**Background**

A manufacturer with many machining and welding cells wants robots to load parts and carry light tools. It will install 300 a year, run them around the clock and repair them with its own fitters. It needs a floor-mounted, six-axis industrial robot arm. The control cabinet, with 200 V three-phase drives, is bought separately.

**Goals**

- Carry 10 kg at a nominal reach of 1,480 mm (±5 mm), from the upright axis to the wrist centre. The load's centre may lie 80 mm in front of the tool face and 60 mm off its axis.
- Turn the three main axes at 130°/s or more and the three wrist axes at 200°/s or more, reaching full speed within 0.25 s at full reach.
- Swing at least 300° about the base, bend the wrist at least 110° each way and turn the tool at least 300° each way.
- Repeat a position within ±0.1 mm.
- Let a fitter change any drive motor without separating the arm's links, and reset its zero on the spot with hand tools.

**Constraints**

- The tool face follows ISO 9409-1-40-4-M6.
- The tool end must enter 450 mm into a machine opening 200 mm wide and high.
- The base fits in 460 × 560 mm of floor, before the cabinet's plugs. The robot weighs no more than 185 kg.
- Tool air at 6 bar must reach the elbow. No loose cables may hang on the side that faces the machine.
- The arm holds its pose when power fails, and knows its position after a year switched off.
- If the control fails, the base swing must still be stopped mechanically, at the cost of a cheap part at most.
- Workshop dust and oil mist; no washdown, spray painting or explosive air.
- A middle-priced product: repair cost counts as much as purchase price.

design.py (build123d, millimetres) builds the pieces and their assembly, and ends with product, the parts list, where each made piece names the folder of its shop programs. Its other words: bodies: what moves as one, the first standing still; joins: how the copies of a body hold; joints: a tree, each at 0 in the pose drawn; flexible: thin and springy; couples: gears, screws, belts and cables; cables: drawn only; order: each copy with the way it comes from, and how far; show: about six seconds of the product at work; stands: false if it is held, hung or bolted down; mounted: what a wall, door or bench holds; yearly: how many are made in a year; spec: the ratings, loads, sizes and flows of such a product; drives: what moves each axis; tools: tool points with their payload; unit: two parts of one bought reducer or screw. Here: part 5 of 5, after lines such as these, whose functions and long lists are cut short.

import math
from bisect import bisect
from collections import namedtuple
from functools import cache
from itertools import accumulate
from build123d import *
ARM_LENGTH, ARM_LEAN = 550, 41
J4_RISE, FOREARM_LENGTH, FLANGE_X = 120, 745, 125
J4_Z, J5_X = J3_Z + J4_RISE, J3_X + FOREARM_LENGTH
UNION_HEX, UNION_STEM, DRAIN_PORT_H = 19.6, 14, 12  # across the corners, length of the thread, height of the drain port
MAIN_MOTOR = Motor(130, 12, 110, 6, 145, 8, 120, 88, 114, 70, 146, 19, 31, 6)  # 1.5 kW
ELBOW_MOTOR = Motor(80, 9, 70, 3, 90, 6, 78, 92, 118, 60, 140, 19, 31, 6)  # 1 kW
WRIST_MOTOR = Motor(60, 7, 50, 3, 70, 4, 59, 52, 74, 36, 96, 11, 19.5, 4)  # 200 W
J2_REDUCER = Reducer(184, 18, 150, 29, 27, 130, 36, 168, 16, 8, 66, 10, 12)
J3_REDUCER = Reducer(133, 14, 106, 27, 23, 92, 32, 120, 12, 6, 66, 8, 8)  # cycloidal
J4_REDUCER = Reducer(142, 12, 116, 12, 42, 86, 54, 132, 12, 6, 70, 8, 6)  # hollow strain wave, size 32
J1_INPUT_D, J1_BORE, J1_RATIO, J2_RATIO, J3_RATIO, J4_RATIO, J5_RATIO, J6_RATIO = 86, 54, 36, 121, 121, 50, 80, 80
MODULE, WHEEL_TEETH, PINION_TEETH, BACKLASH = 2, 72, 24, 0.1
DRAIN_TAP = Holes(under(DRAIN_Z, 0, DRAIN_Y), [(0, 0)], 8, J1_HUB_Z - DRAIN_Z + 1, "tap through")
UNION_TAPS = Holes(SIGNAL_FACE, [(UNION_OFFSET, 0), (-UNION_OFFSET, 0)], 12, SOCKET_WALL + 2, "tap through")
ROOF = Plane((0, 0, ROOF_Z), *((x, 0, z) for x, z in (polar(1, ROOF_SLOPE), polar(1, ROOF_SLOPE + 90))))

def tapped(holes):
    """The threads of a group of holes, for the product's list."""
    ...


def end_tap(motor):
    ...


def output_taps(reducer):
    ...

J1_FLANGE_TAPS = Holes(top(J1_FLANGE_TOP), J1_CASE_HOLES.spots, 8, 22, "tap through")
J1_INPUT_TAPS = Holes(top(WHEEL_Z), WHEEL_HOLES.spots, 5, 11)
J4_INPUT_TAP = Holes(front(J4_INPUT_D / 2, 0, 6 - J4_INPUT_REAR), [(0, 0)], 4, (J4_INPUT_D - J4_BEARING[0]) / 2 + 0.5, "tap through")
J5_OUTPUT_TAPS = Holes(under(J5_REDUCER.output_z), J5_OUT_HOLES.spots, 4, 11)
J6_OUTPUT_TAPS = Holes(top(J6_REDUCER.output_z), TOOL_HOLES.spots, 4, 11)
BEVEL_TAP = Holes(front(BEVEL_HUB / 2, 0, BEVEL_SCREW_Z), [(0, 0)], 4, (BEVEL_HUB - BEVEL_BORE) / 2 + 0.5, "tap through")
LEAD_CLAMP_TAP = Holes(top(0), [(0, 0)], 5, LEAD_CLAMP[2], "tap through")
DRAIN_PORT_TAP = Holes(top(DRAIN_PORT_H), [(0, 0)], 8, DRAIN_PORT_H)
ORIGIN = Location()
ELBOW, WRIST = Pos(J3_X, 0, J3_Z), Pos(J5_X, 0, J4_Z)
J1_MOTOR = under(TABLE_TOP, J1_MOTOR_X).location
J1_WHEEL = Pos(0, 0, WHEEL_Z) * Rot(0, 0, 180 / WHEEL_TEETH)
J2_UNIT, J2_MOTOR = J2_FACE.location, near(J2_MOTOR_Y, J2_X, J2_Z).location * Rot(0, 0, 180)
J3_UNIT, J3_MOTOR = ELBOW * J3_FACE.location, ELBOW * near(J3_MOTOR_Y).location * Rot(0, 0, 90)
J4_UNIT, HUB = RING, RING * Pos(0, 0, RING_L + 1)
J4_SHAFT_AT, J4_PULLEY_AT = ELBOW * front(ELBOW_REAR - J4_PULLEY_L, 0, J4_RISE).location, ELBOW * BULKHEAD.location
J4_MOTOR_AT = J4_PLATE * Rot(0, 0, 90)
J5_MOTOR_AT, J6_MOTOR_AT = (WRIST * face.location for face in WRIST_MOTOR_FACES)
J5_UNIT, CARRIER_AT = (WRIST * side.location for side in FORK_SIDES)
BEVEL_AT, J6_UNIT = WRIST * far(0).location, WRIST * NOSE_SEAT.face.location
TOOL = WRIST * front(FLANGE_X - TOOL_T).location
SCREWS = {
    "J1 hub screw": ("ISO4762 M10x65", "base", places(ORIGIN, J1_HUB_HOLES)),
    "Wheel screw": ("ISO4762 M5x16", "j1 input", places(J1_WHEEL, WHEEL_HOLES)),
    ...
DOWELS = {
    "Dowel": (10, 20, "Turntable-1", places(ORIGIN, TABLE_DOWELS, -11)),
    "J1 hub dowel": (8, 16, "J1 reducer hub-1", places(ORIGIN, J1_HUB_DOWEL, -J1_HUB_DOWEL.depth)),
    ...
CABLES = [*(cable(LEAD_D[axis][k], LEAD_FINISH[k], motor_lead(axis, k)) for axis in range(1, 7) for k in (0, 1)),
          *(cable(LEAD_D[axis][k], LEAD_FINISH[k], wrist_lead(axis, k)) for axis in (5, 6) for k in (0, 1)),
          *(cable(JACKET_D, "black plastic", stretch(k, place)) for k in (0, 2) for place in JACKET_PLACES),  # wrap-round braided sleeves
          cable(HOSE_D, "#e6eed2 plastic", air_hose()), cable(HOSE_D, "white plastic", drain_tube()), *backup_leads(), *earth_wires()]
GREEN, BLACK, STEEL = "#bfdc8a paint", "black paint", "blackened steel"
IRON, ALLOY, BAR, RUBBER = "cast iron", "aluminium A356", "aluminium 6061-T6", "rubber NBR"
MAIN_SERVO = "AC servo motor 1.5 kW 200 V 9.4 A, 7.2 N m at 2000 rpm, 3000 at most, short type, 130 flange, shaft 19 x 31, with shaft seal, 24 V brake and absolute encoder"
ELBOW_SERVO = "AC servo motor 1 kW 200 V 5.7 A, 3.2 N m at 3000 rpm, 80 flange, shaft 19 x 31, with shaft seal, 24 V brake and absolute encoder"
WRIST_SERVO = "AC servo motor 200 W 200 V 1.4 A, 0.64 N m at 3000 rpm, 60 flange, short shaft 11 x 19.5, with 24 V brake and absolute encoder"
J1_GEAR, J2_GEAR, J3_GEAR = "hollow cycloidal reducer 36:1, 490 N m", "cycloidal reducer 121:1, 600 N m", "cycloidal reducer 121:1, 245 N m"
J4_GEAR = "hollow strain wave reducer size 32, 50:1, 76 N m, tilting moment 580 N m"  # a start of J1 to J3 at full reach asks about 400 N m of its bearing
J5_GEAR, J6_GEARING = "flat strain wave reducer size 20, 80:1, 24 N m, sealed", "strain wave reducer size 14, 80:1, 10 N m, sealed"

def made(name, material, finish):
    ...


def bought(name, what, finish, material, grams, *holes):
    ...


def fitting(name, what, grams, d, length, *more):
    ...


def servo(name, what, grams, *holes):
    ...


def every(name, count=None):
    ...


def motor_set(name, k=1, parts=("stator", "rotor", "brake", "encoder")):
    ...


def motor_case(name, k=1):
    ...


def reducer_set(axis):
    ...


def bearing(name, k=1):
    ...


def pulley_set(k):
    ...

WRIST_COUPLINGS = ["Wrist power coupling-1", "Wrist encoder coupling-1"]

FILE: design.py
BODIES = {
    "base": ["Base-1", "J1 reducer hub-1"],  # and every copy that is not listed
    "turret": ["J1 reducer case-1", "J1 O-ring-1", "Turntable-1", "Tube seal-1", "Stop pin-1", "Buffer-1", *motor_case("Main motor", 1), *motor_case("Main motor", 2), "Turret-1",
               *every("Port plug", 2), "Turret grommet-1", "Lid gasket-1", "Turret lid-1", *every("Main motor O-ring", 2), "Shoulder cap-1", "J2 reducer case-1", "J2 O-ring-1",
               "Shoulder cap gasket-1", "Harness gland-1", *every("Lead bracket", 2), *every("Lead clamp", 2)],
    "upper arm": ["J2 reducer output-1", "Upper arm-1", "Shoulder cover-1", "Elbow disc-1", *every("Arm grommet", 2), "Earth terminal-2", *every("Hose clip", 2), "J3 reducer output-1",
                  "J2 thrust ring-1", "J3 thrust ring-1", *every("Output O-ring", 2), "Port plug-3", "Harness gland-2", "Harness gland-3"],
    "elbow": ["Elbow housing-1", "J3 reducer case-1", "J3 O-ring-1", *motor_case("J3 motor"), "J3 motor O-ring-1", "Elbow cap-1", "Elbow grommet-1", "Bulkhead grommet-1", "Rear elbow plug-1", "Front elbow plug-1", "Slot plug-1", "Air union-1",
              "Rear cap-1", "Rear gasket-1", "J4 ring-1", "Ring seal-1", "J4 reducer case-1", "J4 bearing outer-1", "J4 motor plate-1", *motor_case("Wrist motor", 1), "J4 belt-1",
              "Elbow cap gasket-1", "Elbow lid-1", "Elbow lid gasket-1", "Harness gland-4", "Shaft guard-1", *WRIST_COUPLINGS, *every("Cable tie", 2), "Earth terminal-3", "Earth terminal-4"],
    "forearm": ["J4 reducer output-1", "Forearm hub-1", "Guard tube-1", "Forearm-1", *every("Forearm cover", 2), *every("Forearm gasket", 2), *every("Wrist motor plate", 2),
                *motor_case("Wrist motor", 2), *motor_case("Wrist motor", 3), "J5 belt-1", "J6 belt-1", "J5 reducer case-1", "Bearing carrier-1", "Wrist bearing inner-1", *every("Bevel bearing outer", 2),
                "Wave washer-1", "Bevel seal-1", "Earth terminal-5", *every("Guard bush", 2), "Wrist lead bracket-1", *every("Wrist clamp", 2), "Clamp insert-1"],
    "wrist": ["J5 reducer output-1", "Wrist body-1", "Wrist bearing outer-1", "Wrist ring-1", "J6 reducer case-1", "Wrist seal-1", "J6 O-ring-1", *every("Bonded seal", 6)],
    "flange": ["J6 reducer output-1", "Tool flange-1"],
    "j1 input": ["J1 reducer input-1", "J1 wheel-1"],
    "j1 rotor": ["Main motor rotor-1", "J1 pinion-1"],
    "j2 rotor": ["Main motor rotor-2", "J2 reducer input-1"],
    "j3 rotor": ["J3 motor rotor-1", "J3 reducer input-1"],
    "j4 input": ["J4 reducer input-1", "J4 shaft-1", "J4 bearing inner-1", "J4 pulley-1"],
    "j4 rotor": ["Wrist motor rotor-1", *pulley_set(1)],
    "j5 input": ["J5 reducer input-1", *pulley_set(4)],
    "j5 rotor": ["Wrist motor rotor-2", *pulley_set(2)],
    "j6 input": ["J6 reducer input-1", "Mitre gear-2"],
    "bevel shaft": ["Bevel shaft-1", "Key-1", "Mitre gear-1", "Bearing spacer-1", *every("Bevel bearing inner", 2), *pulley_set(5)],
    "j6 rotor": ["Wrist motor rotor-3", *pulley_set(3)],
}
for screw_name, (_, carrier, _) in SCREWS.items():
    for number, screw_copy in enumerate(every(screw_name)):
        BODIES[carrier if isinstance(carrier, str) else carrier[number]].append(screw_copy)
for dowel_name, (_, _, host, _) in DOWELS.items():
    next(copies for copies in BODIES.values() if host in copies).extend(every(dowel_name))

ABOVE, BELOW, NEAR, FAR, AHEAD, BEHIND = (0, 0, 1), (0, 0, -1), (0, -1, 0), (0, 1, 0), (1, 0, 0), (-1, 0, 0)


def hinge(name, on, moves, at, axis, span=None):
    return {"name": name, "type": "hinge", "on": on, "moves": moves, "at": tuple(at.position), "axis": axis, **({"range": span} if span else {})}


def rotor(name, on, at, axis):
    return hinge(name, on, name, at, axis)


def outward_of(at):
    return tuple(Plane(at).z_dir)


def put(copies, way, travel):
    return {"put": [copies] if isinstance(copies, str) else copies, "from": way, "travel": travel}


def drive_in(name, numbers=None, clear=12):
    """The step that runs a group of screws in."""
    standard, _, spots = SCREWS[name]
    numbers = numbers or range(1, len(spots) + 1)
    return put([f"{name}-{k}" for k in numbers], outward_of(spots[numbers[0] - 1]), int(standard.split("x")[1]) + clear)


def press_in(name):
    """The step that presses a group of dowels in."""
    _, length, _, spots = DOWELS[name]
    return put(every(name), outward_of(spots[0]), length)


def built(name, first, steps, way, travel):
    """A group that is built on the bench and then fitted."""
    return [{"group": name, "steps": [{"put": first}, *steps]}, put(f"@{name}", way, travel)]


def belt_motor(axis, k, plate, way):
    return [*built(f"{axis} motor", motor_set("Wrist motor", k), [put(plate, way, 25), drive_in(f"{axis} motor screw"), put(f"Pulley-{k}", way, 20)], way, 110), drive_in(f"{axis} plate screw")]


def geared_motor(axis, motor, seal, screw):
    return built(f"{axis} motor", motor, [put(seal, NEAR, 35), put(f"{axis} reducer input-1", NEAR, 30), drive_in("Input gear screw", [screw])], FAR, 160)


def belted(axis, way, *pulleys):
    return [put(f"{axis} belt-1", way, 15), put([f"Pulley disc-{k}" for k in pulleys], way, 10), drive_in("Pulley screw", pulleys)]


ORDER = [
    # The base is bolted by its four corners onto an assembly stand, 0.7 m high and open underneath. The robot stays there until it is cabled and closed.
    {"put": ["Base-1"]}, put("Cable tube-1", ABOVE, 120), put("Tube bush-1", BELOW, 15), put("Drain elbow-1", BELOW, 35),
    *built("J1 reducer", reducer_set("J1"), [press_in("J1 hub dowel"), press_in("J1 case dowel"), put("J1 O-ring-1", ABOVE, 25), put("Hub O-ring-1", BELOW, 10)], ABOVE, 110), drive_in("J1 hub screw"),
    put("J1 wheel-1", ABOVE, 45), drive_in("Wheel screw"),
    *built("turntable", ["Turntable-1"], [put("Stop pin-1", BELOW, 45), drive_in("Stop pin screw"), put("Buffer-1", BELOW, 45), put("Tube seal-1", ABOVE, 15), press_in("Dowel")], ABOVE, 110),
    drive_in("J1 case screw"), put("Tube bush-2", ABOVE, 15), put("Drum seal-1", ABOVE, 15), put(every("Lead bracket", 2), ABOVE, 10), drive_in("Bracket screw"),
    put("Lead clamp-1", ABOVE, 30), drive_in("Lead clamp screw", [1]), put("Lead clamp-2", ABOVE, 30), drive_in("Lead clamp screw", [2]),
    put("Turret-1", ABOVE, 90), drive_in("Turret screw"), drive_in("J2 grease plug", [1]), drive_in("J2 grease plug", [2]),
    {"group": "J1 motor", "steps": [{"put": motor_set("Main motor", 1)}, put("Main motor O-ring-1", BELOW, 35), put("J1 pinion-1", BELOW, 30), drive_in("Pinion set screw")]},
    {"put": ["@J1 motor"], "path": [(0, 0, 35), (3.5, 0, 35), (3.5, 0, 240)]}, drive_in("J1 motor screw"),
    *built("J2 reducer", reducer_set("J2")[:2], [press_in("J2 dowel"), put("J2 O-ring-1", FAR, 45)], NEAR, 55), drive_in("J2 case screw"),
    *geared_motor("J2", motor_set("Main motor", 2), "Main motor O-ring-2", 1), drive_in("J2 motor screw"),
    *built("upper arm", ["Upper arm-1"], [put(every("Hose clip", 2), FAR, 12), drive_in("Clip screw"), drive_in("Accessory plug"), drive_in("Hub grease plug"),
                                          put(every("Output O-ring", 2), FAR, 15)], NEAR, 30),
    put("J2 thrust ring-1", NEAR, 30), drive_in("J2 output screw"),
    *built("elbow", ["Elbow housing-1"], [*built("J3 reducer", reducer_set("J3")[:2], [press_in("J3 dowel"), put("J3 O-ring-1", FAR, 45)], NEAR, 55), drive_in("J3 case screw"),
                                          *geared_motor("J3", motor_set("J3 motor"), "J3 motor O-ring-1", 2), drive_in("J3 motor screw"), drive_in("J3 grease plug", [1]), drive_in("J3 grease plug", [2]),
                                          put(["Rear elbow plug-1", "Front elbow plug-1", "Slot plug-1"], NEAR, 15), put("Air union-1", FAR, 20)], FAR, 30),
    put("J3 thrust ring-1", NEAR, 30), drive_in("J3 output screw"),
    *built("J4 unit", reducer_set("J4"), [press_in("Ring dowel"), put("J4 shaft-1", BEHIND, 25), drive_in("J4 set screw", [1]), put("Shaft guard-1", BEHIND, 260)], AHEAD, 280),
    *built("J4 ring", ["J4 ring-1"], [put("Ring seal-1", AHEAD, 15)], AHEAD, 60),
    drive_in("Ring screw"), put(bearing("J4 bearing"), BEHIND, 35), put("J4 pulley-1", BEHIND, 25), drive_in("J4 set screw", [2]),
    *belt_motor("J4", 1, "J4 motor plate-1", BEHIND), *belted("J4", BEHIND, 1),
    *built("forearm hub", ["Forearm hub-1"], [press_in("Hub dowel"), press_in("Neck dowel"), put("Guard tube-1", BEHIND, 30), put("Guard bush-2", AHEAD, 15)], AHEAD, 340),
    drive_in("Hub screw"), put("Guard bush-1", BEHIND, 15), put("Wrist lead bracket-1", AHEAD, 15), drive_in("Wrist bracket screw"),
    # The wrist's leads and the forearm's earth wire go back through the guard tube, their contacts not yet in the coupling shells, and are clamped; the forearm goes on over their plugs.
    put("Wrist clamp-1", ABOVE, 30), put("Clamp insert-1", ABOVE, 30), put("Wrist clamp-2", ABOVE, 30), drive_in("Wrist clamp screw"),
    put("Forearm-1", AHEAD, 120), *({"put": every("Neck screw")[k:k + 6], "path": [(25, 0, 0), (25, side * 60, 0)]} for k, side in ((0, 1), (6, -1))),
    *built("wrist", ["Wrist body-1"], [put(bearing("Wrist bearing"), FAR, 20), put("Wrist seal-1", FAR, 12), press_in("J5 dowel"), press_in("Nose dowel"),
                                        drive_in("Wrist grease plug", [1]), drive_in("Wrist grease plug", [2])], AHEAD, 100),
    put(reducer_set("J5"), NEAR, 35), drive_in("J5 case screw"), put(every("Bonded seal", 6), FAR, 90), drive_in("J5 output screw"),
    *built("bevel unit", ["Bearing carrier-1"], [put(bearing("Bevel bearing", 1), NEAR, 22), put("Bevel seal-1", NEAR, 15), put("Bearing spacer-1", FAR, 35), put("Wave washer-1", FAR, 12),
                                                 put(bearing("Bevel bearing", 2), FAR, 12),
                                                 *built("geared shaft", ["Bevel shaft-1"], [put("Mitre gear-1", NEAR, 20), drive_in("Gear set screw", [1])], NEAR, 60), put("Key-1", AHEAD, 10)], FAR, 55),
    drive_in("Carrier screw"), drive_in("Zero plug"),
    *built("J6 unit", ["Wrist ring-1"], [put(reducer_set("J6"), BEHIND, 40), drive_in("J6 case screw"), put("J6 O-ring-1", BEHIND, 60), put("Mitre gear-2", BEHIND, 20), drive_in("Gear set screw", [2])], AHEAD, 75),
    drive_in("Nose screw"), *built("tool flange", ["Tool flange-1"], [press_in("Flange dowel")], AHEAD, 12), drive_in("Flange screw"),
    *belt_motor("J5", 2, "Wrist motor plate-1", NEAR), put("Pulley-4", NEAR, 20), *belted("J5", NEAR, 2, 4),
    *belt_motor("J6", 3, "Wrist motor plate-2", FAR), put("Pulley-5", FAR, 20), *belted("J6", FAR, 3, 5),
    # The harness is fed from the motors down, through the elbow's hatch, the arm's hand hole, the turret's hatch and the cable tube, its contacts not yet in the sockets.
    # Under the open base the lines are turned toward the box and snapped into the comb, and the drain tube is pushed into its elbow; then the contacts click into the sockets.
    # J4 is plugged through the elbow's hatch, J5 and J6 through the windows in the fork. Then the split grommets and glands are closed round the leads.
    put("Lead comb-1", BELOW, 30), drive_in("Comb screw"),
    put(["Power socket-1", "Signal socket-1", "Air union-2", "Drain port-1"], FAR, 25), drive_in("Socket screw"), drive_in("Signal socket screw"),
    put(["Turret grommet-1", *every("Arm grommet", 2), "Elbow grommet-1"], FAR, 12), put("Bulkhead grommet-1", BEHIND, 12),
    put(every("Harness gland", 4), FAR, 12), drive_in("Gland screw"),
    *(put(coupling, FAR, 60) for coupling in WRIST_COUPLINGS), {"put": every("Cable tie", 2), "in_place": "tied"},
    put("Earth terminal-1", BEHIND, 50), drive_in("Earth screw", [1]), put(every("Earth terminal", 5)[1:], FAR, 115), drive_in("Earth screw", [2, 3, 4, 5]),
    # The reducers are greased and plugged, and the covers go on; the floor cover is the last.
    drive_in("J1 drain plug"), drive_in("J1 grease plug", clear=220),
    put("Lid gasket-1", outward_of(ROOF.location), 20), put("Turret lid-1", outward_of(ROOF.location), 20), drive_in("Lid screw"), put("Panel gasket-1", BEHIND, 10),
    *built("box panel", ["Box panel-1"], [put(every("Standoff", 4), BEHIND, 12), put("Battery board-1", AHEAD, 10), drive_in("Board screw"),
                                          put("Cell clip-1", AHEAD, 10), drive_in("Cell clip screw"), put(every("Cell", 2), ABOVE, 45)], BEHIND, 30),
    drive_in("Panel screw"), put("Port plug-1", NEAR, 12), put(["Port plug-2", "Port plug-3"], FAR, 12),
    put("Shoulder cap gasket-1", FAR, 65), put("Shoulder cap-1", FAR, 65), drive_in("Shoulder cap screw"),
    put("Elbow cap gasket-1", FAR, 45), put("Elbow cap-1", FAR, 45), drive_in("Elbow cap screw"),
    put("Elbow lid gasket-1", FAR, 10), put("Elbow lid-1", FAR, 10), drive_in("Elbow lid screw"),
    put(["Shoulder cover-1", "Elbow disc-1"], NEAR, 25), drive_in("Hub cover screw"),
    put("Rear gasket-1", BEHIND, 30), put("Rear cap-1", BEHIND, 30), drive_in("Rear cap screw"),
    put("Forearm gasket-1", NEAR, 30), put("Forearm cover-1", NEAR, 30), drive_in("Near cover screw"),
    put("Forearm gasket-2", FAR, 30), put("Forearm cover-2", FAR, 30), drive_in("Far cover screw"),
    put("Floor cover-1", BELOW, 10), drive_in("Floor screw"),
]

product = {
    "name": "Six-axis industrial robot arm, 10 kg",
    "yearly": 300,
    "pieces": {
        **made("Base", IRON, GREEN), **made("Turntable", "ductile iron", "dark grey paint"), **made("Turret", IRON, GREEN), **made("Upper arm", ALLOY, GREEN),
        **made("Elbow housing", ALLOY, GREEN), **made("Forearm", ALLOY, GREEN), **made("Wrist body", ALLOY, GREEN),
        **made("Shoulder cap", ALLOY, GREEN), **made("Elbow cap", ALLOY, GREEN), **made("Rear cap", ALLOY, GREEN), **made("Forearm cover", ALLOY, GREEN),
        **made("Shoulder cover", "aluminium 5052-H32", BLACK), **made("Elbow disc", "aluminium 5052-H32", BLACK),
        **made("Box panel", "mild steel S235", GREEN), **made("Turret lid", "mild steel S235", GREEN), **made("Floor cover", "aluminium 5052-H32", "aluminium"), **made("Battery board", "FR4", "green plastic"),
        **made("Panel gasket", RUBBER, "black rubber"), **made("Lid gasket", RUBBER, "black rubber"), **made("Rear gasket", RUBBER, "black rubber"), **made("Forearm gasket", RUBBER, "black rubber"),
        **made("Cable tube", "steel C45", STEEL), **made("J1 wheel", "case-hardening steel 16MnCr5", "steel"), **made("J1 pinion", "case-hardening steel 16MnCr5", "steel"),
        **made("J4 ring", "steel C45", STEEL), **made("J4 shaft", "steel C45", STEEL), **made("J4 pulley", BAR, "aluminium"), **made("Pulley", BAR, "aluminium"),
        **made("Pulley disc", "steel DC01", "zinc steel"), **made("J4 motor plate", "mild steel S235", "zinc steel"), **made("Wrist motor plate", "mild steel S235", "zinc steel"),
        **made("Forearm hub", BAR, GREEN), **made("Guard tube", BAR, "aluminium"), **made("Bearing carrier", BAR, "aluminium"), **made("Bevel shaft", "steel C45", STEEL),
        **made("J2 thrust ring", "steel C45", STEEL), **made("J3 thrust ring", "steel C45", STEEL), **made("Stop pin", "structural steel S355", STEEL), **made("Shaft guard", BAR, "aluminium"),
        **made("Lead bracket", "mild steel S235", "zinc steel"), **made("Wrist lead bracket", "mild steel S235", "zinc steel"), **made("Elbow lid", "mild steel S235", GREEN),
        **made("Elbow lid gasket", RUBBER, "black rubber"), **made("Shoulder cap gasket", RUBBER, "black rubber"), **made("Elbow cap gasket", RUBBER, "black rubber"),
        **made("Bearing spacer", "steel C45", STEEL), **made("Wrist ring", BAR, GREEN), **made("Tool flange", "steel C45", STEEL),
        **servo("Main motor", MAIN_SERVO, (4000, 1500, 1450, 250), end_tap(MAIN_MOTOR)), **servo("J3 motor", ELBOW_SERVO, (2100, 750, 650, 150), end_tap(ELBOW_MOTOR)), **servo("Wrist motor", WRIST_SERVO, (570, 200, 270, 60), end_tap(WRIST_MOTOR)),
        **bought("J1 reducer hub", J1_GEAR, "steel", "steel", 8300), **bought("J1 reducer case", J1_GEAR, STEEL, "steel", 3300, J1_FLANGE_TAPS),
        **bought("J1 reducer input", J1_GEAR, "steel", "steel", 1650, J1_INPUT_TAPS),
        **bought("J2 reducer case", J2_GEAR, STEEL, "steel", 2900), **bought("J2 reducer output", J2_GEAR, "steel", "steel", 5750, output_taps(J2_REDUCER)), **bought("J2 reducer input", J2_GEAR, "steel", "steel", 280),
        **bought("J3 reducer case", J3_GEAR, STEEL, "steel", 1200), **bought("J3 reducer output", J3_GEAR, "steel", "steel", 2450, output_taps(J3_REDUCER)), **bought("J3 reducer input", J3_GEAR, "steel", "steel", 280),
        **bought("J4 reducer case", J4_GEAR, STEEL, "steel", 1300), **bought("J4 reducer output", J4_GEAR, "steel", "steel", 1250, output_taps(J4_REDUCER)),
        **bought("J4 reducer input", J4_GEAR, "steel", "steel", 550, J4_INPUT_TAP),
        **bought("J5 reducer case", J5_GEAR, STEEL, "steel", 330), **bought("J5 reducer output", J5_GEAR, "steel", "steel", 220, J5_OUTPUT_TAPS), **bought("J5 reducer input", J5_GEAR, "steel", "steel", 40, end_tap(WRIST_MOTOR)),
        **bought("J6 reducer case", J6_GEARING, STEEL, "steel", 350), **bought("J6 reducer output", J6_GEARING, STEEL, "steel", 250, J6_OUTPUT_TAPS), **bought("J6 reducer input", J6_GEARING, "steel", "steel", 70),
        **bought("Mitre gear", "hardened mitre gear, module 1.5, 20 teeth, bore 10", STEEL, "steel", 40, BEVEL_TAP),
        **bought("J4 belt", "toothed belt HTD 280-5M-9", "black rubber", "rubber", 10), **bought("J5 belt", "toothed belt HTD 700-5M-9", "black rubber", "rubber", 24),
        **bought("J6 belt", "toothed belt HTD 470-5M-9", "black rubber", "rubber", 16),
        **bought("J4 bearing inner", "ball bearing 6807-2RS, 35 x 47 x 7", "steel", "steel", 12), **bought("J4 bearing outer", "ball bearing 6807-2RS, 35 x 47 x 7", "steel", "steel", 18),
        **bought("Wrist bearing inner", "ball bearing 6808-2RS, 40 x 52 x 7", "steel", "steel", 13), **bought("Wrist bearing outer", "ball bearing 6808-2RS, 40 x 52 x 7", "steel", "steel", 20),
        **bought("Bevel bearing inner", "ball bearing 6901-2RS, 12 x 24 x 6", "steel", "steel", 4), **bought("Bevel bearing outer", "ball bearing 6901-2RS, 12 x 24 x 6", "steel", "steel", 7),
        "Wave washer": {"bought": "wave washer for a 24 mm bearing bore", "finish": "steel", "material": "spring steel", "grams": 0.3, "flexible": True},
        **bought("Drum seal", "wiper seal 360 x 375 x 7", "black rubber", RUBBER, 45),
        **bought("Tube seal", "radial shaft seal 50 x 65 x 8", "black rubber", RUBBER, 16), **bought("Ring seal", "radial shaft seal 95 x 115 x 8", "black rubber", RUBBER, 40),
        **bought("Bevel seal", "radial shaft seal 15 x 24 x 5", "black rubber", RUBBER, 3), **bought("Wrist seal", "radial shaft seal 40 x 52 x 5", "black rubber", RUBBER, 8),
        **bought("Bonded seal", "self-centring bonded seal M4, 4.5 x 7 x 1, captive on its screw", "zinc steel", "steel", 0.2),
        "J1 O-ring": {"bought": "ORING 187x2"}, "J2 O-ring": {"bought": "ORING 147x2"}, "J3 O-ring": {"bought": "ORING 103x2"},
        "Hub O-ring": {"bought": "ORING 155x2"}, "Main motor O-ring": {"bought": "ORING 110x1.5"}, "J3 motor O-ring": {"bought": "ORING 70x1.5"},
        "Output O-ring": {"bought": "ORING 42x2"}, "J6 O-ring": {"bought": "ORING 51x2"},
        **bought("Buffer", "polyurethane bush 24 x 38 x 38", "#d9a520 plastic", "TPU", 30), **bought("Key", "parallel key DIN 6885 A 4 x 4 x 10", "steel", "steel", 1),
        **bought("Port plug", "blanking plug 50", "black rubber", RUBBER, 25), **bought("Rear elbow plug", "blanking plug 22", "black rubber", RUBBER, 4),
        **bought("Front elbow plug", "blanking plug 25", "black rubber", RUBBER, 7), **bought("Slot plug", "oval blanking plug 40 x 6", "black rubber", RUBBER, 2),
        **bought("Turret grommet", "split grommet 40 for 11 leads", "black rubber", RUBBER, 10), **bought("Arm grommet", "split grommet 40 for 10 leads", "black rubber", RUBBER, 10),
        **bought("Elbow grommet", "split grommet 40 for 11 leads", "black rubber", RUBBER, 10), **bought("Bulkhead grommet", "split grommet 24 for 5 leads", "black rubber", RUBBER, 5),
        **bought("Harness gland", "split flange gland for a 40 grommet and two 20 sleeves", "black plastic", "PA6-GF30", 28), **bought("Tube bush", "snap bush 46 x 41", "black plastic", "PA6", 4),
        **bought("Lead comb", "strain-relief comb for 16 leads", "black plastic", "PA6", 18), **bought("Lead clamp", "twin cable clamp for 10 and 5.5 mm, M5", "black plastic", "PA6", 12, LEAD_CLAMP_TAP),
        **bought("Guard bush", "snap bush 24 x 21, flared", "black plastic", "PA6", 2), **bought("Wrist clamp", "half of a pipe clamp DIN 3015-1, size 3, 22 mm", "black plastic", "PA6", 15),
        **bought("Clamp insert", "split cable insert 22 for 5 leads", "black rubber", RUBBER, 12), **bought("Cable tie", "cable tie 4.8 x 250", "white plastic", "PA6", 2),
        # The two couplings differ in size, key and gender, so neither plug goes into the other's socket.
        **bought("Wrist power coupling", "in-line circular connector 20 mm, key A, 10 poles and 2 earths, 250 V 5 A, pins toward the motors, mated pair", "orange plastic", "PA6-GF30", 36),
        **bought("Wrist encoder coupling", "screened in-line circular connector 16 mm, key B, 12 poles, 30 V 1.5 A, sockets toward the motors, mated pair", "nickel", "zinc", 30),
        **fitting("Drain elbow", "push-in swivel elbow M8 for 6 mm tube", 18, DRAIN_TAP.d, 8), **fitting("Air union", "push-in union M12 for 6 mm hose", 22, UNION_TAPS.d, UNION_STEM),
        **fitting("Drain port", "bulkhead adapter M12, from 6 mm push-in tube to a female M8 port", 24, UNION_TAPS.d, UNION_STEM, *tapped(DRAIN_PORT_TAP)),
        **bought("Earth terminal", "crimp ring terminal M5, 2.5 mm2, serrated", "tin", "copper", 2), **bought("Hose clip", "P-clip for 6 mm hose", "white plastic", "PA6", 2),
        **bought("Power socket", "heavy-duty connector size 16 B, 400 V, four modules: 9 poles of 40 A, 24 of 10 A, and earth", "grey paint", "aluminium", 380),
        **bought("Signal socket", "keyed circular connector size 28, square flange, 35 poles, 160 V 5 A", "nickel", "zinc", 70),
        **bought("Cell", "lithium cell ER17505 3.6 V 3.4 Ah with leads", "blue plastic", "steel", 24),
        **bought("Cell clip", "twin spring clip for 17 mm cells", "black plastic", "PA6", 6),
        "Standoff": {"bought": "STANDOFF M3x8"}, **{name: {"bought": f"ISO2338 {d}x{length}"} for name, (d, length, _, _) in DOWELS.items()},
        **{name: {"bought": standard, "finish": "zinc steel" if standard.startswith("ISO7380") else STEEL} for name, (standard, _, _) in SCREWS.items()},
    },
    "bodies": BODIES,

    "joins": [
        ["Cable tube-1", "Base-1", "press"], ["Tube seal-1", "Turntable-1", "press"], ["Ring seal-1", "J4 ring-1", "press"], ["Guard tube-1", "Forearm hub-1", "glue"],
        *([battery, "Cell clip-1", "clamp"] for battery in every("Cell", 2)),
        ["Drum seal-1", "Base-1", "press"], ["Buffer-1", "Stop pin-1", "press"], ["Shaft guard-1", "J4 reducer case-1", "glue"], *([bush, "Cable tube-1", "press"] for bush in every("Tube bush", 2)),
        *([tie, held, "tie"] for tie in every("Cable tie", 2) for held in ("Shaft guard-1", *WRIST_COUPLINGS)),
        *([pin, host, "press"] for name, (_, _, host, _) in DOWELS.items() for pin in every(name)), *([post, "Box panel-1", "press"] for post in every("Standoff", 4)),
        *([plug, "Turret-1", "press"] for plug in (*every("Port plug", 2), "Turret grommet-1")), *([plug, "Upper arm-1", "press"] for plug in (*every("Arm grommet", 2), "Port plug-3")),
        *([plug, "Elbow housing-1", "press"] for plug in ("Elbow grommet-1", "Bulkhead grommet-1", "Rear elbow plug-1", "Front elbow plug-1", "Slot plug-1", "J4 bearing outer-1")),
        ["J4 bearing inner-1", "J4 shaft-1", "press"], ["Wrist bearing outer-1", "Wrist body-1", "press"], ["Wrist seal-1", "Wrist body-1", "press"], ["Bevel seal-1", "Bearing carrier-1", "press"],
        *([bush, "Guard tube-1", "press"] for bush in every("Guard bush", 2)), *(["Clamp insert-1", half, "clamp"] for half in every("Wrist clamp", 2)),
        *([f"Bevel bearing inner-{k}", "Bevel shaft-1", "press"] for k in (1, 2)), ["Bevel bearing outer-1", "Bearing carrier-1", "press"],
    ],
    "joints": [
        hinge("j1", "base", "turret", ORIGIN, ABOVE, [-165, 165]),
        hinge("j2", "turret", "upper arm", J2_UNIT, FAR, [ARM_LEAN - 58, ARM_LEAN + 88]),
        hinge("j3", "upper arm", "elbow", J3_UNIT, FAR, [-85 - ARM_LEAN, 85 - ARM_LEAN]),
        hinge("j4", "elbow", "forearm", J4_UNIT, AHEAD, [-175, 175]),
        hinge("j5", "forearm", "wrist", WRIST, FAR, [-125, 125]),
        hinge("j6", "wrist", "flange", TOOL, AHEAD, [-360, 360]),
        rotor("j1 input", "turret", J1_WHEEL, ABOVE), rotor("j1 rotor", "turret", J1_MOTOR, ABOVE), rotor("j2 rotor", "turret", J2_MOTOR, FAR), rotor("j3 rotor", "elbow", J3_MOTOR, FAR),
        rotor("j4 input", "elbow", J4_PULLEY_AT, AHEAD), rotor("j4 rotor", "elbow", J4_MOTOR_AT, AHEAD), rotor("j5 input", "forearm", J5_UNIT, FAR), rotor("j5 rotor", "forearm", J5_MOTOR_AT, FAR),
        rotor("j6 input", "wrist", J6_UNIT, AHEAD), rotor("bevel shaft", "wrist", CARRIER_AT, FAR), rotor("j6 rotor", "forearm", J6_MOTOR_AT, FAR),
    ],
    "couples": [
        {"follows": "j1 input", "drive": "j1", "ratio": J1_RATIO, "between": ["J1 reducer input-1", "J1 reducer case-1"], "unit": True},
        {"follows": "j1 rotor", "drive": "j1 input", "ratio": -WHEEL_TEETH / PINION_TEETH, "between": ["J1 pinion-1", "J1 wheel-1"]},
        {"follows": "j2 rotor", "drive": "j2", "ratio": J2_RATIO, "between": ["J2 reducer input-1", "J2 reducer output-1"], "unit": True},
        {"follows": "j3 rotor", "drive": "j3", "ratio": -J3_RATIO, "between": ["J3 reducer input-1", "J3 reducer output-1"], "unit": True},
        {"follows": "j4 input", "drive": "j4", "ratio": -J4_RATIO, "between": ["J4 reducer input-1", "J4 reducer output-1"], "unit": True},
        {"follows": "j4 rotor", "drive": "j4 input", "between": ["Pulley-1", "J4 pulley-1"], "belt": "J4 belt-1"},
        {"follows": "j5 input", "drive": "j5", "ratio": -J5_RATIO, "between": ["J5 reducer input-1", "J5 reducer output-1"], "unit": True},
        {"follows": "j5 rotor", "drive": "j5 input", "between": ["Pulley-2", "Pulley-4"], "belt": "J5 belt-1"},
        {"follows": "j6 input", "drive": "j6", "ratio": -J6_RATIO, "between": ["J6 reducer input-1", "J6 reducer output-1"], "unit": True},
        {"follows": "bevel shaft", "drive": "j6 input", "ratio": -1, "between": ["Mitre gear-1", "Mitre gear-2"]},
        {"follows": "j6 rotor", "drive": "bevel shaft", "between": ["Pulley-3", "Pulley-5"], "belt": "J6 belt-1"},
    ],
    # Rated and peak torque: the lesser of the reducer's rating and motor x ratio x efficiency (0.8 cycloidal, 0.7 strain wave).
    # At full reach with 10 kg, weight and a start in 0.2 s ask about 800 N m of J1, 1000 of J2 and 330 of J3. The ranges are the controller's; only J1 has a stop beyond them.
    "drives": [
        {"joint": "j1", "by": ["Main motor stator-1", "Main motor rotor-1"], "rated": 490, "peak": 1225, "speed": 148, "brake": True},
        {"joint": "j2", "by": ["Main motor stator-2", "Main motor rotor-2"], "rated": 600, "peak": 1500, "speed": 148, "brake": True},
        {"joint": "j3", "by": ["J3 motor stator-1", "J3 motor rotor-1"], "rated": 245, "peak": 612, "speed": 148, "brake": True},
        {"joint": "j4", "by": ["Wrist motor stator-1", "Wrist motor rotor-1"], "rated": 33, "peak": 100, "speed": 222, "brake": True},
        {"joint": "j5", "by": ["Wrist motor stator-2", "Wrist motor rotor-2"], "rated": 24, "peak": 51, "speed": 222, "brake": True},
        {"joint": "j6", "by": ["Wrist motor stator-3", "Wrist motor rotor-3"], "rated": 10, "peak": 30, "speed": 222, "brake": True, "with": "j5"},
    ],
    "tools": [{"on": "Tool flange-1", "at": [J5_X + FLANGE_X, 0, J4_Z], "payload_kg": 10}],
    # Electrics. The controller stands in a cabinet of its own and plugs into the two sockets on the base box.
    #   Rail           Source                                      Load
    #   200 V 3 ph     six servo drives behind a 20 A breaker      J1, J2 9.4 A (28 A peak) each, J3 5.7 A (17 A), J4 to J6 1.4 A (4.2 A) each
    #   24 V brakes    fused 4 A, a relay output an axis           J1, J2 0.9 A each, J3 0.5 A, J4 to J6 0.3 A each; a brake holds without current
    #   5 V encoders   each axis' drive                            0.15 A each, with its RS-485 pair
    #   3.6 V backup   two cells, through the battery board        six multi-turn counters, 0.3 mA in all, while the cabinet is off
    # Each motor has a screened power lead from the power socket, with U, V, W, earth and the brake pair:
    #   J1, J2      4 x 1.5 + 2 x 0.5 mm2     10 mm
    #   J3          4 x 1 + 2 x 0.34 mm2      8 mm
    #   J4 to J6    6 x 0.5 mm2               7 mm (ETFE cores of 1.45 lay up to 4.4; tape, screen and a 0.8 sheath make 6.8)
    # and an encoder lead of 3 x 2 x 0.14 mm2, 5.5 mm, from the signal socket (5 V, data, backup). The stop button, on cabinet and pendant, opens the drives' contactor
    # and drops the brakes. The hose carries tool air at 6 bar from a union on the box to the one on the elbow.
    # The power socket's 40 A poles take the phases of J1 to J3, and 21 of its 10 A poles the wrist's phases and the six brake pairs.
    # Earth: base, upper arm, elbow and forearm have a wire of 2.5 mm2 and a screw of their own; the turret is earthed through its two motors. Nothing live lies beyond J5.
    # To change the J4 belt, the two couplings under the elbow's hatch are parted and drawn out through the bulkhead, and so is the forearm's earth wire, from beside the J3 motor;
    # J4 to J6 are then set to their zero marks again.
    "cables": CABLES,
    "order": ORDER,
    "show": [
        {"move": {"j1": -50, "j2": 70, "j3": -45, "j5": 65}, "seconds": 1.3},
        {"move": {"j2": 85, "j3": -45, "j5": 50, "j6": 90}, "seconds": 0.7},
        {"move": {"j1": 20, "j2": 45, "j3": -75, "j4": 90, "j5": -60}, "seconds": 1.2},
        {"move": {"j1": 120, "j2": 80, "j3": -40, "j4": 0, "j5": 50, "j6": -180}, "seconds": 1.4},
        {"move": {"j1": 0, "j2": 0, "j3": 0, "j4": 0, "j5": 0, "j6": 0}, "seconds": 1.4},
    ],
    "stands": False,
    "mounted": ["Base-1"],
    "spec": {"grams": 150000, "volts": 200, "mates": [["Tool flange-1", "PCD 40"]], "loads": [{"on": "Tool flange-1", "newtons": 100, "way": BELOW}]},
}
